**Kick-off: hollow reducer for a heavy robot's base axis**

A builder of six-axis industrial robots needs a joint reducer that turns the robot's frame on its base. Nothing else bears the arm, so the unit must carry it too. We plan 3,000 a year at a works cost of about €3,500.

**Duty**
- Torque: 3,136 N m rated, 7,840 N m accelerating, 15,700 N m in an emergency stop.
- Arm load: 20,580 N m tilting moment and 29,400 N thrust.
- Axis speed: 100 degrees/s.
- Life: 6,000 hours at rated torque and 15 rpm.
- Lost motion: under 1 arcmin.

**Room**
- Height at most 220 mm, mass at most 120 kg.
- A dry passage for the harness, at least 100 mm clear, that stands still with the base.

**Neighbours**
- Base: twelve M16 screws on 276 mm, in three groups of four at 24 degree steps; two 12 mm dowels; a 152 mm spigot up to 6 mm high.
- Frame: a 450 mm face with 24 M10 screws and two 10 mm dowels on 427 mm. Its bores are 396 H7 at that face and 200 H7, ending 95 mm above it. Six M8 screws on 180 mm join at the upper bore. The frame closes the oil space between the two bores.
- Motor: on the frame, with its own brake and encoder; 4,200 rpm at most, 45 N m peak. Its pinion has 27 teeth, module 2, 20 degrees, and stands 197 mm from the axis. The teeth reach from 35 to 60 mm above the frame's face.

**Surroundings**
Factory floor with dust and coolant splash. Oil must be changeable on the standing robot.

**Us**
We are a drive maker with turning, milling, gear cutting, grinding, heat treatment, sheet metal work, welding and assembly. Suppliers cover castings in iron and light metal, forgings, stampings, sintered and moulded parts, bearings and seals.

**Design reasoning**

**What the neighbours already settle**

The base's screws lie on 276 mm and the frame's on 427 mm. So an inner body stands on the base, and an outer body turns round it with frame and motor.

The pinion has 27 teeth at 197 mm, so its wheel has 197 − 27 = 170 teeth at module 2, a step of 6.3. At 100 degrees/s the axis makes 16.7 rpm, and 4,200 rpm allows a total ratio of 252. The torque needs at least 7,840 / 45 = 174, or 205 if I assume 85% efficiency. That leaves 33 to 40 for the rest of the gearing.

**A last stage with almost no play**

A planetary last stage is the plain choice. But 0.16 mm of backlash at a radius of 168 mm is 3.3 arcmin, all of it at the output. The limit is 1.

I choose cycloid discs in a ring of pins: 60 pins of 10 mm on a 336 mm circle, 59 lobes, and an orbit of 2.2 mm. Lost motion adds up as follows:
- Lobes: 0.005 mm on each side, at a lever of up to 60 × 2.2 = 132 mm, gives 0.01 / 132 rad, or 0.3 arcmin.
- Crank rollers: 0.1 arcmin.
- Crank gears: 0.16 / 45 rad, divided by 60, or 0.2 arcmin.

The sum is 0.6 arcmin, and the motor's pinion adds 0.1 at its wheel. Two discs run opposite each other, so their orbiting forces cancel but for a small couple.

A centre gear of 78 teeth drives crank gears of 45. Seen from the frame the ratio is 1 + 60 × 45 / 78 = 35.6, and 224 with the wheel. The motor then runs at 3,740 rpm and gives 35 N m when accelerating, or 41 at 85% efficiency.

**Three cranks rather than two**

The cranks stand 123 mm from the axis. At rated torque each eccentric takes 3,136 / (2 × 3 × 0.123) = 4,250 N tangentially. The pins' side push adds 3,136 / (2 × 3 × 0.132) = 3,960 N, which turns with the crank. With two cranks both forces would be half as large again, and roller bearing life would fall by 1.5^(10/3), almost four times. I estimate 6,800 hours with three, so two would miss 6,000 by far.

Each crank runs in two 33005 tapered roller bearings. Caged rollers run directly on its 38 mm eccentrics and in the discs' bores. At the accelerating torque a crank gear passes on 42 N m, which puts 16 × 42,000 / (π × 16³) = 52 MPa of shear into the crank's 16 mm neck.

**Bearing the arm within 220 mm**

A separate slewing ring under the gear is one way. The gear would still need bearings of its own, and even a 30 mm ring would bring 195 mm to 225.

Instead, two angular contact ball bearings, 305 × 350 × 22, sit above and below the pins, and their outer rings keep the pins in. Back to back at 40 degrees, their pressure centres lie 60 + 327.5 × tan 40° = 335 mm apart, so the tilting moment puts 61 kN on each. Face to face the distance would be 215 mm and the force 96 kN.

The arm's load runs round the inner rings, so these are 0.08 mm tight. A ground spacer sets the preload.

**Joining the inner body through the discs**

Three posts of the carrier pass through openings in the discs and hold the end plate. Through this joint go 61 kN from tilt and half the accelerating torque, 3,920 / 0.116 = 34 kN. At right angles that makes 70 kN; in line it makes 95. Nine M16 screws of class 12.9 clamp about 930 kN. At a friction of 0.12 that holds 112 kN at most; I count on 104, as the tilted bearing also pulls at the joint. An emergency stop can ask for 68 + 61 = 129 kN, so three 16 mm taper pins take the rest. One pin stands out of step, and the pair goes together one way only.

**Keeping the harness from the gears**

The centre gear turns at up to 577 rpm, so a fixed tube stands between it and the harness. The tube is 118 mm outside and 110 inside, with 2 mm of air to the gear. The gear runs round it on two 61826 bearings. There are no cables or hoses of the reducer's own.

The large wheel is a separate piece, pressed and keyed on. In one piece with the centre gear it would stand 5 mm above the small teeth. A 60 mm hob cutting 4.25 mm deep needs about 15 mm to run out.

**Castings, forgings and the €3,500**

Cut from solid steel, the carrier would start as a 320 × 84 mm round of 53 kg, with much of it going into chips. The cost aim rules that out. Carrier, end plate, case and cover are sand-cast in ductile iron. Pockets under the posts and windows in the cover also help the mass. Carrier and end plate are ground as a pair, so that their bores line up.

The other families:
- Discs: 100Cr6, forged with their openings and hardened through, as lobes and bores are rolling tracks. One shape serves for both; the upper disc is turned over.
- Ring pins: 180,000 a year, so headed from wire, then hardened and ground.
- Cranks, centre gear and wheel: forged 16MnCr5, carburised and ground. Crank gears are turned from bar.
- Tube: turned C45, hardened where the seal runs.
- Spacers: hard spring steel. The small ones and the thrust washers are stamped; the 320 mm one is laser-cut, as 3,000 a year hardly pay for a tool of that size.

Crank and centre bearings, seals, circlips, screws and taper pins are catalogue parts. Main bearings and roller cages are a bearing maker's specials.

**Oil in, coolant out**

Lip seals close the gap between case and carrier and the one between cover and tube. O-rings close the still joints, and the case is painted. A drain through the case's hub, between two pins, can be reached on the standing robot. Three 3 mm vents in the cover's boss let air out, so that oil rises to the upper centre bearing.

**Order of assembly and service**

1. The lower crank cups and lower main bearing go onto the carrier, then the case.
2. Discs, cranks and cages are built aside over a gauge pin, which passes only if the upper disc lies right. They go in as one, and the ring pins follow.
3. The end plate comes with its main bearing. Its screws are run in, the taper pins driven, and the screws tightened.
4. Upper crank cups and spacers follow, then the centre gear, and the crank gears, meshed in view.
5. Wheel and upper centre bearing drop on warm.
6. Main seal, caps and tube go in from below; cover and tube seal close the top.

For service, two M8 threads in the cover's flange jack it off the case. The service instructions add a flushing fill to each oil change: once the old oil is drained, fresh oil goes in, the axis is turned, and this oil is drained too before the final fill.

**Check against the brief**

- Rated and accelerating torque: to be tested. I estimate 1,260 and 1,960 MPa between lobes and pins; the second is high, and the fatigue life of lobes and pins under the robot's real duty cycle must be worked out before release.
- Emergency stop: to be tested. The crank bearings come out only just under their static rating, the thinnest margin here. That sum must be redone with preload and gear forces; if it then exceeds the rating, the cranks need larger bearings.
- Tilt and thrust: to be tested on the main bearings.
- Speed and motor: speed met by ratio, 3,740 of 4,200 rpm. Torque isn't shown yet: the 41 N m rests on the assumed efficiency, and below 78% the motor's 45 N m fall short. Efficiency must be measured, and a miss calls for a higher ratio.
- Life: to be tested; estimated at 6,800 hours.
- Lost motion: 0.6 arcmin by calculation, or 0.7 with the motor's pinion, to be measured on each unit.
- Harness passage: met for room, 110 mm, and it stands still; that it stays dry is to be tested with the seals.
- Height: met, 195 mm.
- Mass: about 100 kg estimated, to be weighed.
- Base, frame and pinion: met; patterns, bores and centre distance are as given.
- Dust and coolant: to be tested.
- Oil change: met in part. Oil below the hub's drain, round the lower main and crank bearings, stays in. The base covers the crank bores, so each change includes a flushing fill to thin what stays. Before release a trial must show how much old oil it leaves. The model has no filler that can be reached under the frame, so the robot's builder must be asked for one in the frame, with a vent.
- Cost: not costed; prices of all pieces and assembly have yet to be added up against the €3,500. Castings, catalogue bearings and one disc shape serve it. Ground lobes and flanks work against it, and are the price of the lost motion.
- Volume: the processes suit 3,000 a year.

The reducer can be driven backwards, so holding the arm rests on the motor's brake.

design.py (build123d, millimetres) builds the pieces and their assembly, and ends with product, the parts list, where each made piece names the folder of its shop programs. Its other words: bodies: what moves as one, the first standing still; joins: how the copies of a body hold; joints: a tree, each at 0 in the pose drawn; flexible: thin and springy; loops: pins that close a linkage; couples: gears, screws, belts and cables; order: each copy with the way it comes from, and how far; show: about six seconds of the product at work; stands: false if it is held, hung or bolted down; mounted: what a wall, door or bench holds; part_of: the larger machine; carries: the load of its use; yearly: how many are made in a year; spec: the ratings, loads, sizes and flows of such a product. Part 1 of 2:

FILE: design.py
"""Hollow two-stage cycloidal reducer for the base axis of a heavy robot.

The carrier stands on the robot's base. The motor's pinion reaches the large wheel through the side opening of the
cover; the centre gear turns three cranks, whose discs orbit in a ring of pins and turn case and cover.
"""
from math import acos, atan2, cos, degrees, hypot, pi, radians, sin, tan

from build123d import *


LEAD_IN = 1  # at seats and spigots
EDGE = 0.5
PRESS, RING_PRESS = 0.02, 0.03  # interference of a light fit, and of the large rings that stay on when the reducer is opened
MAIN_PRESS = 0.08  # the arm's moment runs round the main bearings' inner rings; they go on at 80 C
SLIDE = 0.02  # play of the outer rings, which part from their seats when the reducer is opened
CAST_FILLET = 3

# Gearing: 1 + 60 x 45 / 78 = 35.6 from centre gear to carrier, 224 with the motor's 27-tooth pinion
MODULE, PRESSURE_ANGLE = 2, 20
BACKLASH = 0.16  # between ground flanks
TOOTH_EDGE = 1  # chamfer on the teeth's ends, which slide into mesh
TIP_CUT = 0.25  # off all tips, the pinion's too, so that they stay on the ground part of the mating flank
WHEEL_TEETH, CENTRE_TEETH, CRANK_TEETH = 170, 78, 45
CRANKS = 3
CRANK_R = MODULE * (CENTRE_TEETH + CRANK_TEETH) / 2
PINS, PIN_D, PIN_CIRCLE, THROW = 60, 10, 336, 2.2
LOBES = PINS - 1
# Lost motion is 0.6 arcmin: 0.3 from the ground lobes, 0.1 from the cranks' rollers and 0.2 from the teeth.
LOBE_PLAY, CAGE_PLAY = 0.005, 0.002
ROOT_D = 8.5  # the roots between the lobes are relieved: they hold oil, and the grinding wheel runs out in them
PIN_BAND = 38  # between the outer rings of the main bearings
PIN_L = PIN_BAND - 0.2

# Bearings and seals: bore, outside, width
MAIN_BORE, MAIN_OD, MAIN_W = 305, 350, 22
MAIN_BALLS, MAIN_BALL_D = 66, 13.5
MAIN_JOURNAL_D, MAIN_SEAT_D = MAIN_BORE + MAIN_PRESS, MAIN_OD + SLIDE  # the preload clamps the outer rings
HUB_BORE, HUB_OD, HUB_W = 130, 165, 18  # 61826
HUB_BALLS, HUB_BALL_D = 30, 9.5
HUB_JOURNAL_D, HUB_SEAT_D = HUB_BORE + RING_PRESS, HUB_OD + SLIDE  # both stay on the centre gear
TAPER_BORE, TAPER_OD, TAPER_W, TAPER_CUP_W = 25, 47, 17, 14  # 33005, preloaded to 1 kN
TAPER_ROLLERS = 18
CAGE_BORE, CAGE_OD, CAGE_W = 38, 52, 18.5  # the cages keep end play wherever the lower bearing's width puts the crank
CAGE_ROLLERS, CAGE_ROLLER_L = 16, 16
RACE_LEAD_IN = 0.8  # on eccentrics and disc bores, beyond the rollers' ends
ROLLING_PLAY = 0.02
TRACK_D, MAIN_SEAL_W, TUBE_SEAL_W = 320, 15, 12
TRACK_LEAD_IN, TRACK_LEAD_ANGLE = 5.5, 30  # for the main seal's lip, to DIN 3760
TRACK_LEAD_L = TRACK_LEAD_IN / tan(radians(TRACK_LEAD_ANGLE))
CAP_W = 7
# Seals and caps are steel shells whose rubber skin of about 1 mm is squeezed by this much; shell and skin are drawn as one
RUBBER_GRIP = 0.15

# Carrier, from its base face
TRACK_H = 24
CARRIER_T = TRACK_H + MAIN_W
POST_TOP = CARRIER_T + PIN_BAND
POST_IN, POST_OUT, POST_SPAN, POST_CORNER = 82, 143, 64, 12
POST_ANGLES = [(k + 0.5) * 360 / CRANKS for k in range(CRANKS)]
POST_SCREWS = [(124, -21), (101, 0), (124, 21)]  # radius, and angle from the middle of a post
POST_SCREW_D, POST_SCREW_L, POST_THREAD, POST_DRILL = 16, 40, 29, 35
# Carrier and end plate are a matched pair, fixed without play by taper pins. One pin stands on the other side of its post,
# so that the pair goes together one way only.
DOWEL_R, DOWEL_ANGLES = 99, (19, 19, -19)
DOWEL_D, DOWEL_L, DOWEL_TAPER, DOWEL_DEPTH = 16, 50, 1 / 50, 22  # ISO 8736; its small end, and how far that lies in the post
DOWEL_SEAT, DOWEL_CORE, DOWEL_DRILL, DOWEL_MOUTH = 25, 15.5, 30, 18
DRAIN_R, DRAIN_D, DRAIN_INLET_D, DRAIN_INLET_Z = 134, 7.5, 5, CARRIER_T + 3  # oil drains down end plate and posts, with an inlet at each post's foot
PLUG_D, PLUG_PITCH, PLUG_L, PLUG_THREAD, PLUG_DRILL = 10, 1, 8, 10, 12  # DIN 906
BASE_CIRCLE, BASE_ANGLES = 276, (-36, -12, 12, 36)  # twelve M16 screws of the robot's base
BASE_SCREW_D, BASE_THREAD, BASE_DRILL = 16, 28, 35
BASE_DOWEL_D, BASE_DOWEL_DEPTH, BASE_DOWEL_ANGLES = 12, 18, (84, 276)  # H7, for two dowels of the base, which keep the axis's zero
POCKET_IN, POCKET_OUT, POCKET_SPAN, POCKET_CORNER, POCKET_DEPTH, POCKET_DRAFT = 86, 120, 70, 12, 34, 4
CARRIER_BORE, RECESS_D, RECESS_DEPTH = 124, 152, 20  # the recess is H7, and takes a spigot of the base up to 6 high

# End plate, from the face that lies on the posts
PLATE_T, PLATE_BORE, PLATE_SEAT_DEPTH = 32, 154, 23
SPACER_T = 2  # main and crank spacers, ground to set the preloads
SPACER_PLAY = 0.2
PLATE_CORNER = 2  # under the rim that holds the upper main bearing down; it also centres the main spacer
PLATE_HOLE_D, COUNTERBORE_D, COUNTERBORE_DEPTH = 17.5, 26, 17

# Crank, from its lower end
WASHER_T, WASHER_OD = 1.52, 45
JOURNAL_L = TAPER_W + WASHER_T
ECCENTRIC_W = PIN_BAND / 2
CRANK_Z = CARRIER_T - JOURNAL_L
JOURNAL_D = TAPER_BORE + PRESS
NECK_FROM, NECK_D, NECK_CORNER = 75, 16, 2  # the hob runs out here
# Each spline tooth lies under a tooth of the crank gear, so the gear is in time however it goes on. Its flanks are a light press fit.
SPLINE_MODULE, SPLINE_TEETH, SPLINE_SHIFT = 1.25, CRANK_TEETH // 3, 0.3
SPLINE_D = SPLINE_MODULE * (SPLINE_TEETH + 2 + 2 * SPLINE_SHIFT)
SPLINE_MINOR, SPLINE_MAJOR = 18.5, 22.3  # in the gear
SPLINE_FROM, GEAR_SEAT, CRANK_L = 87.5, 90.5, 108
CRANK_GEAR_W = 14
CENTRE_HOLE_D = 5
INDEX_D, INDEX_R, INDEX_DEPTH = 4, 7, 5  # in the lower end: eccentrics and spline are both cut in time with this hole
GEAR_CLIP_T, GEAR_GROOVE_D, GEAR_GROOVE_W = 1.2, 21, 1.3  # DIN 471, 22
BORE_CLIP_T, BORE_GROOVE_D, BORE_GROOVE_W = 1.75, 49.5, 1.85  # DIN 472, 47

# Cycloid disc
DISC_T, DISC_GAP, DISC_BORE = 18.8, 0.1, 126
POST_ROOM = 3  # round each post, for the orbit
OIL_HOLE_D, OIL_HOLE_R, OIL_HOLE_ANGLE = 6.6, 143, 18
# A gauge pin passes the timing holes of both discs only if the upper one is turned over and lies half a lobe on; it also holds the cranks in phase.
TIMING_D, TIMING_AT = 8, (80, -THROW)

# Case, from the lower end of its hub
CASE_Z = 7
FLANGE_D, FLANGE_FROM, FLANGE_TO = 450, 53, 84
CASE_END_D = 364
CASE_HUB_D, CASE_HUB_ROOT_D, CASE_CONE_H = 376, 379, 12
CASE_LAND_D, CASE_LAND_H = 388, 4  # left as cast under the flange
BAND_FROM = CARRIER_T - CASE_Z
BAND_TO = BAND_FROM + PIN_BAND
CASE_H = BAND_TO + MAIN_W
PILOT_D, PILOT_PLAY = 375, 0.03
PILOT_CORD, PILOT_GROOVE_D, PILOT_GROOVE_Z, PILOT_GROOVE_W = 3, 370, FLANGE_TO + 8, 4
HUB_DRAIN_ANGLE, HUB_DRAIN_Z, HUB_DRAIN_D = 99, BAND_FROM + 3, 4  # between two pins: drains the reducer where it stands on its base

# Holes through both flanges
BOLT_CIRCLE, BOLTS, BOLT_HOLE_D = 427, 24, 11  # M10 screws of the robot's frame
FRAME_DOWEL_D, FRAME_DOWEL_ANGLES = 10, (22.5, 202.5)
JACK_D, JACK_ANGLES = 8, (37.5, 217.5)  # M8 threads in the cover alone: screws in them bear on the case and lift the cover off
COVER_SCREW_ANGLES = [52.5 + 90 * k for k in range(4)]
COVER_SCREW_D, COVER_SCREW_L, COVER_SCREW_HEAD, COVER_HOLE_D = 5, 20, 11.2, 5.5
COVER_SCREW_SINK = 0.3  # the robot's frame lies on this face
COVER_THREAD, COVER_DRILL = 14, 18

# Cover, from its joint face
COVER_Z = CASE_Z + FLANGE_TO
COVER_FLANGE_T = 9
SPIGOT_D, SPIGOT_TOP, SPIGOT_LEAD_IN = 396, 27, 2
SPIGOT_CORD, SPIGOT_GROOVE_D, SPIGOT_GROOVE_Z, SPIGOT_GROOVE_W = 4, 390, 17.5, 5.4
SKIRT_D, DECK_TOP, DECK_T, DECK_EDGE, BLEND = 370, 75, 7, 10, 5
SKIRT_BORE, SKIRT_BORE_TOP, PILOT_DEPTH = 355, 352, 16
BOSS_D, BOSS_TOP, BOSS_LEAD_IN = 200, 104, 2
BOSS_CORD, BOSS_GROOVE_D, BOSS_GROOVE_Z, BOSS_GROOVE_W = 3, 195, 91, 4
BOSS_CIRCLE, BOSS_HOLES, BOSS_SCREW_D = 180, 6, 8
BOSS_THREAD, BOSS_DRILL, BOSS_PIN_DEPTH = 14, 18, 10
BOSS_PIN_D, BOSS_PIN_ANGLES = 4, (75, 255)
MARK_FROM, MARK_SPAN, MARK_W, MARK_DEPTH, MARK_DOT_D = 135, 31, 2, 1, 4
TUBE_SEAL_OD, TUBE_SEAL_SINK = 150, 4
TUBE_SEAL_FLOOR = BOSS_TOP - TUBE_SEAL_SINK - TUBE_SEAL_W
BOSS_FOOT, BOSS_FOOT_D, BOSS_RELIEF_D, BOSS_RELIEF_H, BOSS_WEB_D = 65, 190, 154, 2, 140
VENT_D, VENT_Z, VENT_ANGLES = 3, 85.5, (30, 90, 150)  # let the air out from under the tube seal, so that oil rises through the bearing
WINDOW_ANGLES = [30 + 60 * k for k in range(5)]
WINDOW_IN, WINDOW_OUT, WINDOW_W, WINDOW_CORNER_IN, WINDOW_CORNER_OUT = 122, 168, 77, 16, 5
OPENING_ANGLE, OPENING_R, OPENING_D, OPENING_FLOOR = -30, 188, 75, 32.5  # for the motor's pinion
PORT_R, PORT_D, PORT_ANGLES = 144, 42, (OPENING_ANGLE - 25, OPENING_ANGLE + 25)
SIGHT_R, SIGHT_D, SIGHT_ANGLE = 167, 17, -68

# Large wheel, from its underside; a piece of its own, so that the hob can run out of the centre gear
WHEEL_Z, WHEEL_W, RIM_D, RIM_STEP = 138, 16, 304, 2
WHEEL_BORE, WHEEL_HUB_D, WEB_T, FORGE_DRAFT = 140, 162, 9, 7
WHEEL_PRESS = 0.06
KEY_W, KEY_H, KEY_L, KEY_DEPTH, KEY_ROOM = 8, 7, 16, 4, 0.3  # DIN 6885
KEY_SEAT_W = KEY_W - 0.03  # tight fit P9
KEYWAY_TO = WHEEL_BORE / 2 - KEY_DEPTH + KEY_H + KEY_ROOM

# Centre gear, from its lower end
CENTRE_Z = POST_TOP + PLATE_T - PLATE_SEAT_DEPTH
CENTRE_BORE, COLLAR_D, SMALL_FROM, SMALL_TO = 122, 149, 24, 40
WHEEL_SEAT = WHEEL_Z - CENTRE_Z
UPPER_SEAT = COVER_Z + BOSS_FOOT - CENTRE_Z
KEY_AT = (WHEEL_SEAT + UPPER_SEAT) / 2
UPPER_JOURNAL_D = HUB_JOURNAL_D + 0.02  # the wheel's press fit draws this end of the hub in by so much
CENTRE_H = UPPER_SEAT + HUB_W
CENTRE_FLOAT = 0.2

# Cable tube, from the underside of its flange
TUBE_D, TUBE_BORE, TUBE_L, TUBE_EDGE = 118, 110, 177, 1.5
TUBE_FLANGE_D, TUBE_FLANGE_T, TUBE_PILOT_TO, TUBE_PLAY = 150, 7, 25, 0.06
TUBE_CORNER = 0.8
TUBE_Z = RECESS_DEPTH - TUBE_FLANGE_T
TUBE_CORD, TUBE_GROOVE_D, TUBE_GROOVE_Z, TUBE_GROOVE_W = 3, 119, 17, 4
TUBE_CIRCLE, TUBE_SCREWS, TUBE_SCREW_D, TUBE_SCREW_L, TUBE_HOLE_D = 138, 6, 6, 16, 6.6
TUBE_THREAD, TUBE_DRILL = 12, 16

PITCH = {5: 0.8, 6: 1, 8: 1.25, 10: 1.5, 12: 1.75, 16: 2}
TAP_DRILL = {5: 4.2, 6: 5, 8: 6.8, 10: 8.5, 12: 10.2, 16: 14}
DRILL_POINT = 140
ABOVE = (Align.CENTER, Align.CENTER, Align.MIN)
BELOW = (Align.CENTER, Align.CENTER, Align.MAX)


def polar(r, angle):
    return r * cos(radians(angle)), r * sin(radians(angle))


def spun(point, angle):
    return polar(hypot(*point), degrees(atan2(point[1], point[0])) + angle)


def evenly(count, start=0):
    return [start + 360 * k / count for k in range(count)]


CRANK_AT = [polar(CRANK_R, a) for a in evenly(CRANKS)]
POST_SCREW_AT = [polar(r, post + a) for post in POST_ANGLES for r, a in POST_SCREWS]
DOWEL_AT = [polar(DOWEL_R, post + a) for post, a in zip(POST_ANGLES, DOWEL_ANGLES)]
DRAIN_AT = [polar(DRAIN_R, post) for post in POST_ANGLES]
BASE_AT = [polar(BASE_CIRCLE / 2, post + a) for post in POST_ANGLES for a in BASE_ANGLES]
BASE_DOWEL_AT = [polar(BASE_CIRCLE / 2, a) for a in BASE_DOWEL_ANGLES]
TUBE_SCREW_AT = [polar(TUBE_CIRCLE / 2, a) for a in evenly(TUBE_SCREWS, 30)]
OIL_HOLE_AT = [polar(OIL_HOLE_R, a + side * OIL_HOLE_ANGLE) for a in evenly(CRANKS) for side in (-1, 1)]
PIN_AT = [polar(PIN_CIRCLE / 2, a) for a in evenly(PINS)]
BOLT_AT = [polar(BOLT_CIRCLE / 2, a) for a in evenly(BOLTS)]
FRAME_DOWEL_AT = [polar(BOLT_CIRCLE / 2, a) for a in FRAME_DOWEL_ANGLES]
JACK_AT = [polar(BOLT_CIRCLE / 2, a) for a in JACK_ANGLES]
COVER_SCREW_AT = [polar(BOLT_CIRCLE / 2, a) for a in COVER_SCREW_ANGLES]
BOSS_HOLE_AT = [polar(BOSS_CIRCLE / 2, a) for a in evenly(BOSS_HOLES)]
BOSS_PIN_AT = [polar(BOSS_CIRCLE / 2, a) for a in BOSS_PIN_ANGLES]


# ---------------------------------------------------------------- sketches and features

def half_section(*corners):
    """Half a section through the axis. A corner is (r, z), (r, z, chamfer, size) or (r, z, fillet, radius)."""
    with BuildSketch() as section:
        Polygon(*[corner[:2] for corner in corners], align=None)
        for r, z, treat, size in (corner for corner in corners if len(corner) == 4):
            treat(section.vertices().sort_by_distance((r, z, 0))[0], size)
    return Plane.XZ * section.sketch


def ring_section(bore, outside, z0, z1, edge=0):
    broken = (chamfer, edge) if edge else ()
    return half_section((bore / 2, z0, *broken), (outside / 2, z0, *broken), (outside / 2, z1, *broken), (bore / 2, z1, *broken))


def blind_hole(d, depth, core=None, drill=None):
    """A blind hole that goes down from z = 0: countersink, full size to depth, core hole and drill point."""
    steps = [(core / 2, -depth), (core / 2, -drill)] if core else []
    tip = (drill or depth) + (core or d) / 2 / tan(radians(DRILL_POINT / 2))
    return revolve(half_section((0, 0), (d / 2 + EDGE, 0), (d / 2, -EDGE), (d / 2, -depth), *steps, (0, -tip)), Axis.Z, mode=Mode.PRIVATE)


def tapped_hole(d, thread, drill):
    return blind_hole(d, thread, TAP_DRILL[d], drill)


def dowel_seat(height):
    """A corner (r, z) of a taper pin's hole, at a height above the posts' tops."""
    return (DOWEL_D + (DOWEL_DEPTH + height) * DOWEL_TAPER - PRESS) / 2, height


def radially(r, angle, z):
    """A place on a round wall; its z points outward."""
    return Rot(Z=angle) * Location((r, 0, z), (0, 90, 0))


def edge_ring(d, z, size, up=1):
    """What a chamfer takes off the end of a round of diameter d; up is -1 at a lower end."""
    return half_section((d / 2 - size, z), (d / 2 + size, z - 2 * up * size), (d / 2 + size, z))


def kidney(r_in, r_out, span, corner, grow=0):
    """A ring sector about +x with round corners."""
    with BuildSketch() as sector:
        with BuildLine():
            outer = CenterArc((0, 0), r_out, -span / 2, span)
            inner = CenterArc((0, 0), r_in, -span / 2, span)
            Line(inner @ 0, outer @ 0)
            Line(inner @ 1, outer @ 1)
        make_face()
        fillet(sector.vertices(), corner)
        if grow:
            offset(amount=grow)
    return sector.sketch


def post_outline(grow=0):
    return kidney(POST_IN, POST_OUT, POST_SPAN, POST_CORNER, grow)


def carrier_pocket(stock=0):
    """A cast pocket under a post, about +x. stock runs it on through the metal that is turned off the base face."""
    with BuildPart() as pocket:
        with BuildSketch(Plane.XY.offset(-stock)):
            add(kidney(POCKET_IN, POCKET_OUT, POCKET_SPAN, POCKET_CORNER, stock * tan(radians(POCKET_DRAFT))))
        extrude(amount=POCKET_DEPTH + stock, taper=POCKET_DRAFT)
        fillet(pocket.edges().group_by(Axis.Z)[-1], CAST_FILLET)
    return pocket.part


def window_outline(inset=0):
    """A window of the cover, about +x."""
    with BuildSketch() as window:
        Circle(WINDOW_OUT - inset)
        with Locations((WINDOW_IN + inset, 0)):
            Rectangle(WINDOW_OUT, WINDOW_W - 2 * inset, align=(Align.MIN, Align.CENTER), mode=Mode.INTERSECT)
        fillet(window.vertices().group_by(Axis.X)[-1], WINDOW_CORNER_OUT - inset)
        fillet(window.vertices().group_by(Axis.X)[0], WINDOW_CORNER_IN - inset)
    return window.sketch


def half_tooth(module, teeth, thinning, r, shift=0):
    """Half the angle that an involute tooth takes up at radius r."""
    pitch_r, alpha = module * teeth / 2, radians(PRESSURE_ANGLE)
    at_r = acos(min(pitch_r * cos(alpha) / r, 1))
    return degrees((module * (pi / 2 + 2 * shift * tan(alpha)) - thinning) / (2 * pitch_r) + tan(alpha) - alpha - tan(at_r) + at_r)


def tip_d(teeth):
    return MODULE * (teeth + 2) - 2 * TIP_CUT


def gear_outline(module, teeth, thinning, shift=0, cut=TIP_CUT):
    """Involute teeth with round roots; one tooth lies on +x."""
    pitch_r = module * teeth / 2
    tip, root = pitch_r + (shift + 1) * module - cut, pitch_r + (shift - 1.25) * module
    form = max(pitch_r + (shift - 0.85) * module, pitch_r * cos(radians(PRESSURE_ANGLE)))
    flank = [(r, half_tooth(module, teeth, thinning, r, shift)) for r in (form, (form + tip) / 2, tip)]
    edges = []
    for a in evenly(teeth):
        rise, fall = [polar(r, a - half) for r, half in flank], [polar(r, a + half) for r, half in flank[::-1]]
        following = polar(form, a + 360 / teeth - flank[0][1])
        edges += [Edge.make_three_point_arc(*points) for points in
                  (rise, (rise[2], polar(tip, a), fall[0]), fall, (fall[2], polar(root, a + 180 / teeth), following))]
    return Face(Wire(edges))


def spline_corners():
    """The broached spline of a crank gear: its gaps are a little narrower than the crank's teeth."""
    radii = [SPLINE_MINOR / 2 + (SPLINE_MAJOR - SPLINE_MINOR) / 2 * k / 3 for k in range(4)]
    flank = [(r, half_tooth(SPLINE_MODULE, SPLINE_TEETH, PRESS, r, SPLINE_SHIFT)) for r in radii]
    return [polar(r, a + side * half) for a in evenly(SPLINE_TEETH) for side in (-1, 1) for r, half in flank[::-side]]


LOBE_ROOT = -90 / LOBES  # a quarter lobe off the crank, so that the same disc, turned over, runs opposite
SHORTENING = PINS * THROW / (PIN_CIRCLE / 2)
FLANK_FROM = degrees(acos((1 + PINS * SHORTENING ** 2) / (SHORTENING * (PINS + 1))))  # the phase at which the cycloid turns convex


def lobe_normal(phase):
    t = radians(phase / LOBES)
    return atan2(sin(t) - SHORTENING * sin(PINS * t), cos(t) - SHORTENING * cos(PINS * t))


def lobe_point(phase, stock=0):
    """The cycloid, or a line that lies stock outside it. The phase runs from 0 in a root on +x to 360 in the next."""
    t, normal, inset = radians(phase / LOBES), lobe_normal(phase), PIN_D / 2 + LOBE_PLAY - stock
    return (PIN_CIRCLE / 2 * cos(t) - THROW * cos(PINS * t) - inset * cos(normal),
            PIN_CIRCLE / 2 * sin(t) - THROW * sin(PINS * t) - inset * sin(normal))


def lobe_root():
    """Below its convex part a flank runs straight into the root's round: the radius of that round's centre, and where the two meet."""
    (x, y), normal = lobe_point(FLANK_FROM), lobe_normal(FLANK_FROM)
    centre = x + y * tan(normal) + ROOT_D / 2 / cos(normal)
    return centre, (centre - ROOT_D / 2 * cos(normal), -ROOT_D / 2 * sin(normal))


def lobe_outline():
    """The disc's eccentric points along +y."""
    centre, (x, y) = lobe_root()
    root = [(x, -y), (centre - ROOT_D / 2, 0), (x, y)]
    crest = [lobe_point(180 - (180 - FLANK_FROM) * cos(pi * k / 20)) for k in range(21)]
    edges = []
    for a in evenly(LOBES, LOBE_ROOT):
        hollow, top = [spun(point, a) for point in root], [Vector(*spun(point, a)) for point in crest]
        edges += [Edge.make_three_point_arc(*hollow), Edge.make_line(hollow[2], top[0]), Edge.make_spline(top),
                  Edge.make_line(top[-1], spun(root[0], a + 360 / LOBES))]
    return Face(Wire(edges))


def at_height(z, places):
    return [(x, y, z) for x, y in places]


# ---------------------------------------------------------------- made pieces

def make_case():
    with BuildPart() as case:
        revolve(half_section(
            (MAIN_SEAT_D / 2, 0, chamfer, LEAD_IN), (CASE_END_D / 2, 0), (CASE_HUB_D / 2, CASE_CONE_H),
            (CASE_HUB_ROOT_D / 2, FLANGE_FROM - CASE_LAND_H, fillet, CAST_FILLET),
            (CASE_LAND_D / 2, FLANGE_FROM - CASE_LAND_H), (CASE_LAND_D / 2, FLANGE_FROM),
            (FLANGE_D / 2, FLANGE_FROM, chamfer, EDGE), (FLANGE_D / 2, FLANGE_TO, chamfer, EDGE),
            ((PILOT_D - PILOT_PLAY) / 2, FLANGE_TO), ((PILOT_D - PILOT_PLAY) / 2, CASE_H, chamfer, LEAD_IN),
            (MAIN_SEAT_D / 2, CASE_H, chamfer, LEAD_IN), (MAIN_SEAT_D / 2, BAND_TO), (PIN_CIRCLE / 2, BAND_TO),
            (PIN_CIRCLE / 2, BAND_FROM), (MAIN_SEAT_D / 2, BAND_FROM)), Axis.Z)
        revolve(ring_section(PILOT_GROOVE_D, PILOT_D, PILOT_GROOVE_Z - PILOT_GROOVE_W / 2, PILOT_GROOVE_Z + PILOT_GROOVE_W / 2),
                Axis.Z, mode=Mode.SUBTRACT)
        with Locations(*at_height(BAND_TO, PIN_AT)):  # half-round grooves for the pins
            CounterSinkHole(PIN_D / 2, PIN_D / 2 + EDGE, PIN_BAND, counter_sink_angle=90)
        with Locations(radially(CASE_HUB_ROOT_D / 2, HUB_DRAIN_ANGLE, HUB_DRAIN_Z)):
            Cylinder(PLUG_D / 2 + EDGE, CAST_FILLET, align=ABOVE, mode=Mode.SUBTRACT)
            add(blind_hole(PLUG_D, PLUG_THREAD, PLUG_D - PLUG_PITCH, PLUG_DRILL), mode=Mode.SUBTRACT)
            Hole(HUB_DRAIN_D / 2, (CASE_HUB_ROOT_D - PIN_CIRCLE) / 2 + 1)
        for places, d in ((BOLT_AT, BOLT_HOLE_D), (FRAME_DOWEL_AT, FRAME_DOWEL_D)):
            with Locations(*at_height(FLANGE_TO, places)):
                Hole(d / 2)
        with Locations(*at_height(FLANGE_TO, COVER_SCREW_AT)):
            add(tapped_hole(COVER_SCREW_D, COVER_THREAD, COVER_DRILL), mode=Mode.SUBTRACT)
    return case.part


def make_cover():
    deck_under, seat_top = DECK_TOP - DECK_T, BOSS_FOOT + HUB_W + CENTRE_FLOAT
    with BuildPart() as cover:
        revolve(half_section(
            (PILOT_D / 2, 0, chamfer, LEAD_IN), (FLANGE_D / 2, 0), (FLANGE_D / 2, COVER_FLANGE_T, chamfer, EDGE),
            (SPIGOT_D / 2, COVER_FLANGE_T), (SPIGOT_D / 2, SPIGOT_TOP, chamfer, SPIGOT_LEAD_IN),
            (SKIRT_D / 2, SPIGOT_TOP, fillet, BLEND), (SKIRT_D / 2, DECK_TOP, fillet, DECK_EDGE),
            (BOSS_D / 2, DECK_TOP, fillet, BLEND), (BOSS_D / 2, BOSS_TOP, chamfer, BOSS_LEAD_IN),
            (TUBE_SEAL_OD / 2, BOSS_TOP, chamfer, LEAD_IN), (TUBE_SEAL_OD / 2, TUBE_SEAL_FLOOR), (BOSS_WEB_D / 2, TUBE_SEAL_FLOOR),
            (BOSS_WEB_D / 2, seat_top + BOSS_RELIEF_H), (BOSS_RELIEF_D / 2, seat_top + BOSS_RELIEF_H), (BOSS_RELIEF_D / 2, seat_top),
            (HUB_SEAT_D / 2, seat_top), (HUB_SEAT_D / 2, BOSS_FOOT, chamfer, LEAD_IN), (BOSS_FOOT_D / 2, BOSS_FOOT),
            (BOSS_FOOT_D / 2 + deck_under - BOSS_FOOT, deck_under), (SKIRT_BORE_TOP / 2, deck_under, fillet, CAST_FILLET),
            (SKIRT_BORE / 2, PILOT_DEPTH), (PILOT_D / 2, PILOT_DEPTH)), Axis.Z)
        for bottom, outside, z, width in ((SPIGOT_GROOVE_D, SPIGOT_D, SPIGOT_GROOVE_Z, SPIGOT_GROOVE_W),
                                          (BOSS_GROOVE_D, BOSS_D, BOSS_GROOVE_Z, BOSS_GROOVE_W)):  # O-ring grooves
            revolve(ring_section(bottom, outside + 1, z - width / 2, z + width / 2), Axis.Z, mode=Mode.SUBTRACT)

        with BuildSketch(Plane.XY.offset(DECK_TOP)):  # windows and round holes
            with Locations(*[Rot(Z=a) for a in WINDOW_ANGLES]):
                add(window_outline())
            with Locations(*[polar(PORT_R, a) for a in PORT_ANGLES]):
                Circle(PORT_D / 2)
        extrude(amount=-DECK_T - CAST_FILLET, mode=Mode.SUBTRACT)
        deck = cover.faces().filter_by(Plane.XY).filter_by_position(Axis.Z, DECK_TOP - EDGE, DECK_TOP + EDGE)[0]
        chamfer([edge for rim in deck.inner_wires().sort_by(SortBy.LENGTH)[:-1] for edge in rim.edges()], EDGE)
        with Locations((*polar(SIGHT_R, SIGHT_ANGLE), DECK_TOP)):
            CounterSinkHole(SIGHT_D / 2, SIGHT_D / 2 + EDGE, DECK_T + CAST_FILLET, counter_sink_angle=90)
        with Locations((*polar(OPENING_R, OPENING_ANGLE), OPENING_FLOOR)):
            Cylinder(OPENING_D / 2, DECK_TOP, align=ABOVE, mode=Mode.SUBTRACT)

        with Locations(*at_height(BOSS_TOP, BOSS_HOLE_AT)):
            add(tapped_hole(BOSS_SCREW_D, BOSS_THREAD, BOSS_DRILL), mode=Mode.SUBTRACT)
        with Locations(*at_height(BOSS_TOP, BOSS_PIN_AT)):
            Hole(BOSS_PIN_D / 2, BOSS_PIN_DEPTH)
        with Locations(*[radially(BOSS_D / 2, a, VENT_Z) for a in VENT_ANGLES]):
            Hole(VENT_D / 2, (BOSS_D - BOSS_WEB_D) / 2 + 1)
        with BuildSketch(Plane.XY.offset(BOSS_TOP)):  # arc groove, with a dot at its start
            SlotArc(Edge.make_circle(BOSS_CIRCLE / 2, start_angle=MARK_FROM, end_angle=MARK_FROM + MARK_SPAN), MARK_W)
            with Locations(polar(BOSS_CIRCLE / 2, MARK_FROM)):
                Circle(MARK_DOT_D / 2)
        extrude(amount=-MARK_DEPTH, mode=Mode.SUBTRACT)

        for places, d in ((BOLT_AT + FRAME_DOWEL_AT, BOLT_HOLE_D), (JACK_AT, JACK_D)):
            with Locations(*at_height(COVER_FLANGE_T, places)):
                CounterSinkHole(d / 2, d / 2 + EDGE, counter_sink_angle=90)
        with Locations(*at_height(COVER_FLANGE_T, COVER_SCREW_AT)):
            CounterSinkHole(COVER_HOLE_D / 2, COVER_SCREW_HEAD / 2 + COVER_SCREW_SINK, counter_sink_angle=90)
    return cover.part


def make_carrier():
    pocket = carrier_pocket()
    taper = revolve(half_section((0, 0), dowel_seat(0), dowel_seat(-DOWEL_SEAT), (0, -DOWEL_SEAT)), Axis.Z)
    with BuildPart() as carrier:
        revolve(half_section(
            (RECESS_D / 2, 0, chamfer, LEAD_IN), (TRACK_D / 2 - TRACK_LEAD_IN, 0), (TRACK_D / 2, TRACK_LEAD_L), (TRACK_D / 2, TRACK_H),
            (MAIN_JOURNAL_D / 2, TRACK_H), (MAIN_JOURNAL_D / 2, CARRIER_T, chamfer, LEAD_IN), (CARRIER_BORE / 2, CARRIER_T),
            (CARRIER_BORE / 2, RECESS_DEPTH, chamfer, LEAD_IN), (RECESS_D / 2, RECESS_DEPTH)), Axis.Z)
        with BuildSketch(Plane.XY.offset(CARRIER_T)):
            with Locations(*[Rot(Z=a) for a in POST_ANGLES]):
                add(post_outline())
        extrude(amount=PIN_BAND)
        with Locations(*[Rot(Z=a) for a in POST_ANGLES]):
            add(pocket, mode=Mode.SUBTRACT)
        with Locations(*at_height(CARRIER_T, CRANK_AT)):
            CounterSinkHole(TAPER_OD / 2, TAPER_OD / 2 + EDGE, counter_sink_angle=90)
        with Locations(*at_height(CRANK_Z - BORE_CLIP_T, CRANK_AT)):
            Cylinder(BORE_GROOVE_D / 2, BORE_GROOVE_W, align=ABOVE, mode=Mode.SUBTRACT)
        with Locations(*CRANK_AT):
            Cone(TAPER_OD / 2 + EDGE, TAPER_OD / 2, EDGE, align=ABOVE, mode=Mode.SUBTRACT)
        with Locations(*at_height(POST_TOP, POST_SCREW_AT)):
            add(tapped_hole(POST_SCREW_D, POST_THREAD, POST_DRILL), mode=Mode.SUBTRACT)
        with Locations(*at_height(POST_TOP, DOWEL_AT)):
            add(blind_hole(DOWEL_CORE, DOWEL_DRILL), mode=Mode.SUBTRACT)
            add(taper, mode=Mode.SUBTRACT)
        with Locations(*[Location((x, y, 0), (180, 0, 0)) for x, y in DRAIN_AT]):
            add(blind_hole(PLUG_D, PLUG_THREAD, PLUG_D - PLUG_PITCH, PLUG_DRILL), mode=Mode.SUBTRACT)
            Hole(DRAIN_D / 2)
        with Locations(*[radially(POST_OUT, a, DRAIN_INLET_Z) for a in POST_ANGLES]):
            Hole(DRAIN_INLET_D / 2, POST_OUT - DRAIN_R)
        with Locations(*[Location((x, y, 0), (180, 0, 0)) for x, y in BASE_AT]):
            add(tapped_hole(BASE_SCREW_D, BASE_THREAD, BASE_DRILL), mode=Mode.SUBTRACT)
        with Locations(*[Location((x, y, 0), (180, 0, 0)) for x, y in BASE_DOWEL_AT]):
            add(blind_hole(BASE_DOWEL_D, BASE_DOWEL_DEPTH), mode=Mode.SUBTRACT)
        with Locations(*[Location((x, y, RECESS_DEPTH), (180, 0, 0)) for x, y in TUBE_SCREW_AT]):
            add(tapped_hole(TUBE_SCREW_D, TUBE_THREAD, TUBE_DRILL), mode=Mode.SUBTRACT)
    return carrier.part


def make_end_plate():
    shoulder, seat_floor = MAIN_W + SPACER_T, PLATE_T - PLATE_SEAT_DEPTH
    taper = revolve(half_section((0, 0), dowel_seat(0), dowel_seat(PLATE_T), (0, PLATE_T)), Axis.Z)
    with BuildPart() as plate:
        revolve(half_section(
            (PLATE_BORE / 2, 0), (MAIN_JOURNAL_D / 2, 0, chamfer, LEAD_IN), (MAIN_JOURNAL_D / 2, shoulder, fillet, PLATE_CORNER),
            (TRACK_D / 2, shoulder), (TRACK_D / 2, PLATE_T, chamfer, EDGE), (HUB_SEAT_D / 2, PLATE_T, chamfer, LEAD_IN),
            (HUB_SEAT_D / 2, seat_floor), (PLATE_BORE / 2, seat_floor)), Axis.Z)
        with Locations(*at_height(PLATE_T, CRANK_AT)):
            CounterSinkHole(TAPER_OD / 2, TAPER_OD / 2 + EDGE, counter_sink_angle=90)
        with Locations(*CRANK_AT):
            Cone(TAPER_OD / 2 + EDGE, TAPER_OD / 2, EDGE, align=ABOVE, mode=Mode.SUBTRACT)
        with Locations(*at_height(JOURNAL_L + SPACER_T + BORE_CLIP_T, CRANK_AT)):
            Cylinder(BORE_GROOVE_D / 2, BORE_GROOVE_W, align=BELOW, mode=Mode.SUBTRACT)
        with Locations(*at_height(PLATE_T, POST_SCREW_AT)):
            CounterBoreHole(PLATE_HOLE_D / 2, COUNTERBORE_D / 2, COUNTERBORE_DEPTH)
        with Locations(*DOWEL_AT):
            add(taper, mode=Mode.SUBTRACT)
        with Locations(*at_height(PLATE_T, DOWEL_AT)):
            CounterSinkHole(DOWEL_D / 2, DOWEL_MOUTH / 2, counter_sink_angle=90)
        with Locations(*at_height(PLATE_T, DRAIN_AT)):
            Hole(DRAIN_D / 2)
    return plate.part


def make_cycloid_disc():
    with BuildPart() as disc:
        with BuildSketch():
            add(lobe_outline())
            Circle(DISC_BORE / 2, mode=Mode.SUBTRACT)
            with Locations(*[Rot(Z=a) for a in POST_ANGLES]):
                add(post_outline(POST_ROOM), mode=Mode.SUBTRACT)
        extrude(amount=DISC_T)
        with Locations(*at_height(DISC_T, CRANK_AT)):
            CounterSinkHole(CAGE_OD / 2, CAGE_OD / 2 + RACE_LEAD_IN, counter_sink_angle=90)
        with Locations(*CRANK_AT):
            Cone(CAGE_OD / 2 + RACE_LEAD_IN, CAGE_OD / 2, RACE_LEAD_IN, align=ABOVE, mode=Mode.SUBTRACT)
        with Locations(*at_height(DISC_T, OIL_HOLE_AT)):
            Hole(OIL_HOLE_D / 2)
        with Locations((*TIMING_AT, DISC_T)):
            Hole(TIMING_D / 2)
    return disc.part


def make_crankshaft():
    eccentric = revolve(half_section((0, 0), (CAGE_BORE / 2, 0, chamfer, RACE_LEAD_IN), (CAGE_BORE / 2, ECCENTRIC_W), (0, ECCENTRIC_W)), Axis.Z)
    with BuildPart() as crank:
        revolve(half_section((0, 0), (JOURNAL_D / 2, 0, chamfer, LEAD_IN), (JOURNAL_D / 2, NECK_FROM, chamfer, LEAD_IN),
                             (NECK_D / 2, NECK_FROM, fillet, NECK_CORNER), (NECK_D / 2, SPLINE_FROM), (0, SPLINE_FROM)), Axis.Z)
        with Locations(Pos(0, THROW, JOURNAL_L), Pos(0, -THROW, JOURNAL_L + 2 * ECCENTRIC_W) * Rot(X=180)):
            add(eccentric)
        extrude(Pos(Z=SPLINE_FROM) * gear_outline(SPLINE_MODULE, SPLINE_TEETH, 0, SPLINE_SHIFT, cut=0), CRANK_L - SPLINE_FROM, dir=(0, 0, 1))
        for z in (GEAR_SEAT - GEAR_GROOVE_W, GEAR_SEAT + CRANK_GEAR_W):
            revolve(ring_section(GEAR_GROOVE_D, SPLINE_D + 1, z, z + GEAR_GROOVE_W), Axis.Z, mode=Mode.SUBTRACT)
        for end in (Location(), Location((0, 0, CRANK_L), (180, 0, 0))):  # 60 degree centres
            with Locations(end):
                Cone(CENTRE_HOLE_D / 2, 0, CENTRE_HOLE_D / 2 / tan(radians(30)), align=ABOVE, mode=Mode.SUBTRACT)
        with Locations(Location((0, INDEX_R, 0), (180, 0, 0))):
            add(blind_hole(INDEX_D, INDEX_DEPTH), mode=Mode.SUBTRACT)
        revolve(edge_ring(SPLINE_D, CRANK_L, EDGE), Axis.Z, mode=Mode.SUBTRACT)
    return crank.part


def make_crank_gear():
    with BuildPart() as gear:
        with BuildSketch():
            add(gear_outline(MODULE, CRANK_TEETH, BACKLASH / 2))
            Polygon(*spline_corners(), align=None, mode=Mode.SUBTRACT)
        extrude(amount=CRANK_GEAR_W)
        for z, up in ((0, -1), (CRANK_GEAR_W, 1)):  # lead-ins on teeth and spline
            revolve(edge_ring(tip_d(CRANK_TEETH), z, TOOTH_EDGE, up), Axis.Z, mode=Mode.SUBTRACT)
            revolve(half_section((0, z), (SPLINE_MINOR / 2 + LEAD_IN, z), (0, z - up * (SPLINE_MINOR / 2 + LEAD_IN))), Axis.Z, mode=Mode.SUBTRACT)
    return gear.part


def make_centre_gear():
    journal, upper, seat = HUB_JOURNAL_D / 2, UPPER_JOURNAL_D / 2, (WHEEL_BORE + WHEEL_PRESS) / 2
    with BuildPart() as gear:
        revolve(half_section(
            (CENTRE_BORE / 2, 0), (journal, 0, chamfer, LEAD_IN), (journal, HUB_W), (seat, HUB_W), (seat, SMALL_FROM), (COLLAR_D / 2, SMALL_FROM),
            (COLLAR_D / 2, WHEEL_SEAT), (seat, WHEEL_SEAT), (seat, UPPER_SEAT, chamfer, EDGE), (upper, UPPER_SEAT),
            (upper, CENTRE_H, chamfer, LEAD_IN), (CENTRE_BORE / 2, CENTRE_H)), Axis.Z)
        with BuildSketch(Plane.XY.offset(SMALL_FROM)):
            add(gear_outline(MODULE, CENTRE_TEETH, BACKLASH / 2))
            Circle(HUB_BORE / 2, mode=Mode.SUBTRACT)
        extrude(amount=SMALL_TO - SMALL_FROM)
        revolve(edge_ring(tip_d(CENTRE_TEETH), SMALL_TO, TOOTH_EDGE), Axis.Z, mode=Mode.SUBTRACT)
        with BuildSketch(Plane.YZ.offset(WHEEL_BORE / 2 - KEY_DEPTH)):  # key seat
            with Locations((0, KEY_AT)):
                SlotOverall(KEY_L, KEY_SEAT_W, rotation=90)
        extrude(amount=KEY_H, mode=Mode.SUBTRACT)
    return gear.part


def wheel_web(stock=0):
    """The forged faces of the web as corners: the lower one outward, the upper one inward. stock runs their walls on past the wheel's faces."""
    hub, rim, top = WHEEL_HUB_D / 2, RIM_D / 2, WHEEL_W - RIM_STEP
    lean, step = (top - WEB_T + stock) * tan(radians(FORGE_DRAFT)), RIM_STEP + stock
    return ([(hub - lean, -stock), (hub, top - WEB_T, fillet, CAST_FILLET), (rim, top - WEB_T, fillet, CAST_FILLET), (rim + lean, -stock)],
            [(rim + step, top + step), (rim, top), (hub, top), (hub - step, top + step)])


def make_large_wheel():
    lower, upper = wheel_web()
    body = MODULE * (WHEEL_TEETH - 4) / 2
    with BuildPart() as wheel:
        revolve(half_section((WHEEL_BORE / 2, 0, chamfer, EDGE), *lower, (body, 0), (body, WHEEL_W), *upper, (WHEEL_BORE / 2, WHEEL_W)), Axis.Z)
        with BuildSketch():
            add(gear_outline(MODULE, WHEEL_TEETH, BACKLASH / 2))
            Circle(body - 1, mode=Mode.SUBTRACT)
        extrude(amount=WHEEL_W)
        revolve(edge_ring(tip_d(WHEEL_TEETH), WHEEL_W, TOOTH_EDGE), Axis.Z, mode=Mode.SUBTRACT)
        Box(KEYWAY_TO, KEY_W, WHEEL_W, align=(Align.MIN, Align.CENTER, Align.MIN), mode=Mode.SUBTRACT)
    return wheel.part


def make_cable_tube():
    pilot = (CARRIER_BORE - TUBE_PLAY) / 2
    with BuildPart() as tube:
        revolve(half_section(
            (TUBE_BORE / 2, 0, chamfer, LEAD_IN), (TUBE_FLANGE_D / 2, 0, chamfer, EDGE), (TUBE_FLANGE_D / 2, TUBE_FLANGE_T),
            (pilot, TUBE_FLANGE_T, fillet, TUBE_CORNER), (pilot, TUBE_PILOT_TO, chamfer, LEAD_IN), (TUBE_D / 2, TUBE_PILOT_TO, fillet, TUBE_CORNER),
            (TUBE_D / 2, TUBE_L, fillet, TUBE_EDGE), (TUBE_BORE / 2, TUBE_L, fillet, TUBE_EDGE)), Axis.Z)
        revolve(ring_section(TUBE_GROOVE_D, CARRIER_BORE, TUBE_GROOVE_Z - TUBE_GROOVE_W / 2, TUBE_GROOVE_Z + TUBE_GROOVE_W / 2),
                Axis.Z, mode=Mode.SUBTRACT)
        with Locations(*at_height(TUBE_FLANGE_T, TUBE_SCREW_AT)):
            Hole(TUBE_HOLE_D / 2)
    return tube.part


def make_ring_pin():
    with BuildPart() as pin:
        Cylinder(PIN_D / 2, PIN_L, align=ABOVE)
        chamfer(pin.edges().filter_by(GeomType.CIRCLE), EDGE)
    return pin.part


def flat_ring(bore, outside, thickness):
    with BuildPart() as ring:
        with BuildSketch():
            Circle(outside / 2)
            Circle(bore / 2, mode=Mode.SUBTRACT)
        extrude(amount=thickness)
    return ring.part


MAIN_SPACER = (MAIN_BORE + 2 * (PLATE_CORNER + SPACER_PLAY), TRACK_D, SPACER_T)
CRANK_SPACER = (39, TAPER_OD - 2 * SPACER_PLAY, SPACER_T)
THRUST_WASHER = (TAPER_BORE + SPACER_PLAY, WASHER_OD, WASHER_T)


def make_main_spacer():
    return flat_ring(*MAIN_SPACER)


def make_crank_spacer():
    return flat_ring(*CRANK_SPACER)


def make_thrust_washer():
    return flat_ring(*THRUST_WASHER)


# ---------------------------------------------------------------- bought pieces

def ball_inner(bore, outside, width, balls, ball_d, shoulders):
    """Inner ring with its balls. shoulders: how far its lower and upper rib stay from the balls' circle."""
    pitch = (bore + outside) / 4
    with BuildPart() as ring:
        revolve(half_section((bore / 2, 0, chamfer, EDGE), (pitch - shoulders[0], 0), (pitch - shoulders[0], width / 2),
                             (pitch - shoulders[1], width / 2 + 1), (pitch - shoulders[1], width), (bore / 2, width, chamfer, EDGE)), Axis.Z)
        with Locations((0, 0, width / 2)):
            with PolarLocations(pitch, balls):
                Sphere(ball_d / 2, rotation=(0, -90, 0))
    return ring.part


def ball_outer(bore, outside, width, ball_d, shoulders):
    pitch = (bore + outside) / 4
    with BuildPart() as ring:
        revolve(half_section((pitch + shoulders[0], 0), (outside / 2, 0, chamfer, EDGE), (outside / 2, width, chamfer, EDGE),
                             (pitch + shoulders[1], width), (pitch + shoulders[1], width / 2 + 1), (pitch + shoulders[0], width / 2 - 1)), Axis.Z)
        with Locations((0, 0, width / 2)):
            Torus(pitch, ball_d / 2 + ROLLING_PLAY, mode=Mode.SUBTRACT)
    return ring.part


def make_main_inner():
    return ball_inner(MAIN_BORE, MAIN_OD, MAIN_W, MAIN_BALLS, MAIN_BALL_D, (2, 5))


def make_main_outer():
    return ball_outer(MAIN_BORE, MAIN_OD, MAIN_W, MAIN_BALL_D, (5, 1))


def make_hub_inner():
    return ball_inner(HUB_BORE, HUB_OD, HUB_W, HUB_BALLS, HUB_BALL_D, (3, 3))


def make_hub_outer():
    return ball_outer(HUB_BORE, HUB_OD, HUB_W, HUB_BALL_D, (3, 3))


CUP_RACE = ((21.8, TAPER_W - TAPER_CUP_W), (19.1, TAPER_W))  # r and z at the two faces of the cup


def make_taper_inner():
    """Cone with its rollers; its large face lies on z = 0."""
    (r0, z0), (r1, z1) = CUP_RACE
    race = atan2(r0 - r1, z1 - z0)
    small, large, length = 2.4, 2.7, 12.5
    lean = race - atan2(large - small, length)
    foot = (r0 - ROLLING_PLAY - large * cos(lean), 0, z0 - large * sin(lean))
    with BuildPart() as cone:
        revolve(half_section((TAPER_BORE / 2, 0, chamfer, EDGE), (19, 0), (19, 2.4), (17.2, 2.4), (14.9, 15), (14.9, TAPER_W),
                             (TAPER_BORE / 2, TAPER_W, chamfer, EDGE)), Axis.Z)
        with Locations(*[Rot(Z=a) * Location(foot, (0, -degrees(lean), 0)) for a in evenly(TAPER_ROLLERS)]):
            Cone(large, small, length, align=ABOVE)
    return cone.part


def make_taper_outer():
    (r0, z0), (r1, z1) = CUP_RACE
    with BuildPart() as cup:
        revolve(half_section((r0, z0), (TAPER_OD / 2, z0), (TAPER_OD / 2, z1, chamfer, EDGE), (r1, z1)), Axis.Z)
    return cup.part


def make_roller_cage():
    pitch, roller_d, rib = (CAGE_BORE + CAGE_OD) / 4, (CAGE_OD - CAGE_BORE) / 2, (CAGE_W - CAGE_ROLLER_L) / 2
    with BuildPart() as cage:
        for z in (0, CAGE_W - rib):
            revolve(ring_section(CAGE_BORE + 1, CAGE_OD - 1, z, z + rib), Axis.Z)
        with Locations((0, 0, rib)):
            with PolarLocations(pitch, CAGE_ROLLERS):
                Cylinder(roller_d / 2 - CAGE_PLAY / 2, CAGE_ROLLER_L, align=ABOVE)
    return cage.part


def lip_seal(shaft, outside, width):
    """Radial shaft seal with its closed back on z = 0; the lip is drawn a little into the shaft."""
    r, out = shaft / 2, outside / 2 + RUBBER_GRIP
    with BuildPart() as seal:
        revolve(half_section((r + 0.1, 0), (out, 0, chamfer, EDGE), (out, width, chamfer, EDGE), (out - 2.5, width), (out - 2.5, 2.5),
                             (r + 3.5, 2.5), (r + 3, 7), (r + 4, 8.5), (r + 3, 10.5), (r + 1.5, 10.5), (r - 0.2, 8.5), (r + 1.2, 5.5),
                             (r + 1.2, 4), (r + 0.1, 3)), Axis.Z)
    return seal.part


def make_main_seal():
    return lip_seal(TRACK_D, MAIN_OD, MAIN_SEAL_W)

def make_tube_seal():
    return lip_seal(TUBE_D, TUBE_SEAL_OD, TUBE_SEAL_W)


def make_sealing_cap():
    r = TAPER_OD / 2 + RUBBER_GRIP
    with BuildPart() as cap:
        revolve(half_section((0, 0), (r, 0), (r, CAP_W, chamfer, EDGE), (r - 2, CAP_W), (r - 2, 2), (0, 2)), Axis.Z)
    return cap.part


def o_ring(bore, cord):
    with BuildPart() as ring:
        Torus((bore + cord) / 2, cord / 2)
    return ring.part


def circlip(seat_d, back, lug_r, thickness):
    """A circlip as it sits in its groove; back: its width opposite the gap, outward (+) on a shaft, inward (-) in a bore."""
    with BuildPart() as clip:
        with BuildSketch():
            rims = [(seat_d / 2, 0), (seat_d / 2 + 0.75 * back, -0.25 * back)]
            for (r, shift), mode in zip(sorted(rims, reverse=True), (Mode.ADD, Mode.SUBTRACT)):
                with Locations((shift, 0)):
                    Circle(r, mode=mode)
            eyes = [polar(seat_d / 2 + (lug_r + 0.4) * back / abs(back), a) for a in (-17, 17)]
            with Locations(*eyes):
                Circle(lug_r)
                Circle(0.45 * lug_r, mode=Mode.SUBTRACT)
            Polygon((0, 0), polar(seat_d, -6), polar(seat_d, 6), align=None, mode=Mode.SUBTRACT)
        extrude(amount=thickness)
    return clip.part


def make_gear_circlip():
    return circlip(GEAR_GROOVE_D, 2.8, 1.9, GEAR_CLIP_T)


def make_bore_circlip():
    return circlip(BORE_GROOVE_D, -4.4, 2.8, BORE_CLIP_T)


def cap_screw(d, length, head_d, key):
    """ISO 4762."""
    with BuildPart() as screw:
        revolve(half_section((0, -length), (d / 2, -length, chamfer, 0.6), (d / 2, 0), (head_d / 2, 0), (head_d / 2, d, chamfer, d / 10),
                             (0, d)), Axis.Z)
        with BuildSketch(Plane.XY.offset(d)):
            RegularPolygon(key / 2, 6, major_radius=False)
        extrude(amount=-0.55 * d, mode=Mode.SUBTRACT)
    return screw.part


def make_cover_screw():
    """ISO 10642."""
    r, head = COVER_SCREW_D / 2, COVER_SCREW_HEAD / 2
    with BuildPart() as screw:
        revolve(half_section((0, -COVER_SCREW_L), (r, -COVER_SCREW_L, chamfer, EDGE), (r, r - head), (head, 0), (0, 0)), Axis.Z)
        with BuildSketch():
            RegularPolygon(1.5, 6, major_radius=False)
        extrude(amount=-2.2, mode=Mode.SUBTRACT)
    return screw.part


def make_drain_plug():
    """DIN 906; its taper thread is drawn straight"""
    with BuildPart() as plug:
        revolve(half_section((0, -PLUG_L), (PLUG_D / 2, -PLUG_L, chamfer, EDGE), (PLUG_D / 2, 0, chamfer, EDGE), (0, 0)), Axis.Z)
        with BuildSketch():
            RegularPolygon(2.5, 6, major_radius=False)
        extrude(amount=-4, mode=Mode.SUBTRACT)
    return plug.part


def make_key():
    """DIN 6885 A."""
    with BuildPart() as key:
        with BuildSketch():
            SlotOverall(KEY_L, KEY_W)
        extrude(amount=KEY_H)
    return key.part


def make_dowel():
    """ISO 8736, on its small end; the thread is for the puller."""
    with BuildPart() as dowel:
        Cone(DOWEL_D / 2, (DOWEL_D + DOWEL_L * DOWEL_TAPER) / 2, DOWEL_L, align=ABOVE)
        chamfer(dowel.edges().filter_by(GeomType.CIRCLE), LEAD_IN)
        with Locations((0, 0, DOWEL_L)):
            add(tapped_hole(10, 16, 25), mode=Mode.SUBTRACT)
    return dowel.part


# ---------------------------------------------------------------- assembly

OVER = Rot(X=180)
DISC_Z = CARRIER_T + (PIN_BAND - 2 * DISC_T - DISC_GAP) / 2
CAGE_Z = CARRIER_T + (ECCENTRIC_W - CAGE_W) / 2
GEAR_Z = CRANK_Z + GEAR_SEAT

if __name__ == "__main__":
    disc, pin, crank, crank_gear = make_cycloid_disc(), make_ring_pin(), make_crankshaft(), make_crank_gear()
    main_inner, main_outer, hub_inner, hub_outer = make_main_inner(), make_main_outer(), make_hub_inner(), make_hub_outer()
    cone, cup, cage = make_taper_inner(), make_taper_outer(), make_roller_cage()
    washer, spacer, cap, plug = make_thrust_washer(), make_crank_spacer(), make_sealing_cap(), make_drain_plug()
    gear_clip, bore_clip, dowel, cover_screw = make_gear_circlip(), make_bore_circlip(), make_dowel(), make_cover_screw()
    post_screw, tube_screw = cap_screw(POST_SCREW_D, POST_SCREW_L, 24, 14), cap_screw(TUBE_SCREW_D, TUBE_SCREW_L, 10, 5)
    main_places = [Pos(Z=TRACK_H), Pos(Z=POST_TOP + MAIN_W) * OVER]
    hub_places = [Pos(Z=CENTRE_Z), Pos(Z=CENTRE_Z + UPPER_SEAT)]
    taper_places = [Pos(x, y, CARRIER_T - WASHER_T) * OVER for x, y in CRANK_AT] + [Pos(x, y, POST_TOP + WASHER_T) for x, y in CRANK_AT]

    assembly = Compound(children=[
        Location() * make_carrier(),  # Carrier-1
        Pos(Z=POST_TOP) * make_end_plate(),  # End plate-1
        Pos(Z=CASE_Z) * make_case(),  # Case-1
        Pos(Z=COVER_Z) * make_cover(),  # Cover-1
        Pos(Z=CENTRE_Z) * make_centre_gear(),  # Centre gear-1
        Pos(Z=WHEEL_Z) * make_large_wheel(),  # Large wheel-1
        Location((WHEEL_BORE / 2 - KEY_DEPTH, 0, CENTRE_Z + KEY_AT), (0, 90, 0)) * make_key(),  # Key-1
        Pos(Z=TUBE_Z) * make_cable_tube(),  # Cable tube-1
        Pos(0, THROW, DISC_Z) * disc,  # Cycloid disc-1
        Pos(0, -THROW, DISC_Z + 2 * DISC_T + DISC_GAP) * OVER * disc,  # Cycloid disc-2
        *[Pos(x, y, CARRIER_T + (PIN_BAND - PIN_L) / 2) * pin for x, y in PIN_AT],  # Ring pin
        *[Pos(x, y, CRANK_Z) * crank for x, y in CRANK_AT],  # Crankshaft
        *[Pos(x, y, GEAR_Z) * crank_gear for x, y in CRANK_AT],  # Crank gear
        *[Pos(x, y, z) * washer for z in (CARRIER_T - WASHER_T, POST_TOP) for x, y in CRANK_AT],  # Thrust washer
        *[Pos(x, y, POST_TOP + JOURNAL_L) * spacer for x, y in CRANK_AT],  # Crank spacer
        Pos(Z=POST_TOP + MAIN_W) * make_main_spacer(),  # Main spacer-1
        *[place * main_inner for place in main_places],  # Main bearing inner
        *[place * main_outer for place in main_places],  # Main bearing outer
        *[place * hub_inner for place in hub_places],  # Centre bearing inner
        *[place * hub_outer for place in hub_places],  # Centre bearing outer
        *[place * cone for place in taper_places],  # Crank bearing inner
        *[place * cup for place in taper_places],  # Crank bearing outer
        *[Pos(x, y + dy, z) * cage for dy, z in ((THROW, CAGE_Z), (-THROW, CAGE_Z + ECCENTRIC_W)) for x, y in CRANK_AT],  # Roller cage
        *[Pos(x, y, z) * bore_clip for z in (CRANK_Z - BORE_CLIP_T, POST_TOP + JOURNAL_L + SPACER_T) for x, y in CRANK_AT],  # Bore circlip
        *[Pos(x, y, z) * gear_clip for z in (GEAR_Z - GEAR_CLIP_T, GEAR_Z + CRANK_GEAR_W) for x, y in CRANK_AT],  # Gear circlip
        *[Pos(x, y, POST_TOP + PLATE_T - COUNTERBORE_DEPTH) * post_screw for x, y in POST_SCREW_AT],  # Carrier screw
        *[Pos(x, y, POST_TOP - DOWEL_DEPTH) * dowel for x, y in DOWEL_AT],  # Dowel
        *[Pos(x, y, TUBE_Z) * OVER * tube_screw for x, y in TUBE_SCREW_AT],  # Tube screw
        *[Pos(x, y, COVER_Z + COVER_FLANGE_T - COVER_SCREW_SINK) * cover_screw for x, y in COVER_SCREW_AT],  # Cover screw
        *[Pos(x, y, LEAD_IN) * cap for x, y in CRANK_AT],  # Sealing cap
        *[Pos(x, y, EDGE) * OVER * plug for x, y in DRAIN_AT],  # Drain plug
        radially(CASE_HUB_ROOT_D / 2 - EDGE, HUB_DRAIN_ANGLE, CASE_Z + HUB_DRAIN_Z) * plug,  # Drain plug-4
        Pos(Z=CASE_Z + LEAD_IN) * make_main_seal(),  # Main seal-1
        Pos(Z=COVER_Z + TUBE_SEAL_FLOOR + TUBE_SEAL_W) * OVER * make_tube_seal(),  # Tube seal-1
        Pos(Z=COVER_Z + SPIGOT_GROOVE_Z) * o_ring(SPIGOT_GROOVE_D, SPIGOT_CORD),  # Spigot O-ring-1
        Pos(Z=COVER_Z + BOSS_GROOVE_Z) * o_ring(BOSS_GROOVE_D, BOSS_CORD),  # Boss O-ring-1
        Pos(Z=CASE_Z + PILOT_GROOVE_Z) * o_ring(PILOT_GROOVE_D, PILOT_CORD),  # Pilot O-ring-1
        Pos(Z=TUBE_Z + TUBE_GROOVE_Z) * o_ring(TUBE_GROOVE_D, TUBE_CORD),  # Tube O-ring-1
    ])


def copies(name, first, last=None):
    return [f"{name}-{k}" for k in range(first, (last or first) + 1)]


def on_crank(name, k):
    """The lower and the upper copy on crank k."""
    return [f"{name}-{k}", f"{name}-{k + CRANKS}"]


def put(names, side, travel):
    return {"put": names, "from": [0, 0, side], "travel": travel}


def bearing(kind, k):
    return [f"{kind} bearing inner-{k}", f"{kind} bearing outer-{k}"]


EACH_CRANK = range(1, CRANKS + 1)
DISCS = (("lower disc", THROW, CARRIER_T + ECCENTRIC_W / 2), ("upper disc", -THROW, POST_TOP - ECCENTRIC_W / 2))
MAIN_BEARING = f"angular contact ball bearing {MAIN_BORE}x{MAIN_OD}x{MAIN_W}, 40 deg"
CENTRE_BEARING = f"deep groove ball bearing 61826 C3, {HUB_BORE}x{HUB_OD}x{HUB_W}"
CRANK_BEARING = f"tapered roller bearing 33005, {TAPER_BORE}x{TAPER_OD}x{TAPER_W}"
OUTPUT_RATIO = -PINS * CRANK_TEETH / CENTRE_TEETH  # turns of the centre gear for one of the case
THRUST, TILT = 29400, 20580  # N and N m that the arm may put on the main bearings

product = {
    "name": "Hollow cycloidal reducer for a robot's base axis",
    "yearly": 3000,
    "part_of": "six-axis industrial robot",
    "pieces": {
        "Carrier": {"folder": "carrier", "material": "ductile iron", "finish": "steel"},
        "End plate": {"folder": "end_plate", "material": "ductile iron", "finish": "steel"},
        "Case": {"folder": "case", "material": "ductile iron", "finish": "#d3d8dd paint"},
        "Cover": {"folder": "cover", "material": "ductile iron", "finish": "#dedbd8 steel"},
        "Centre gear": {"folder": "centre_gear", "material": "case-hardening steel 16MnCr5", "finish": "steel"},
        "Large wheel": {"folder": "large_wheel", "material": "case-hardening steel 16MnCr5", "finish": "#727476 phosphated steel"},
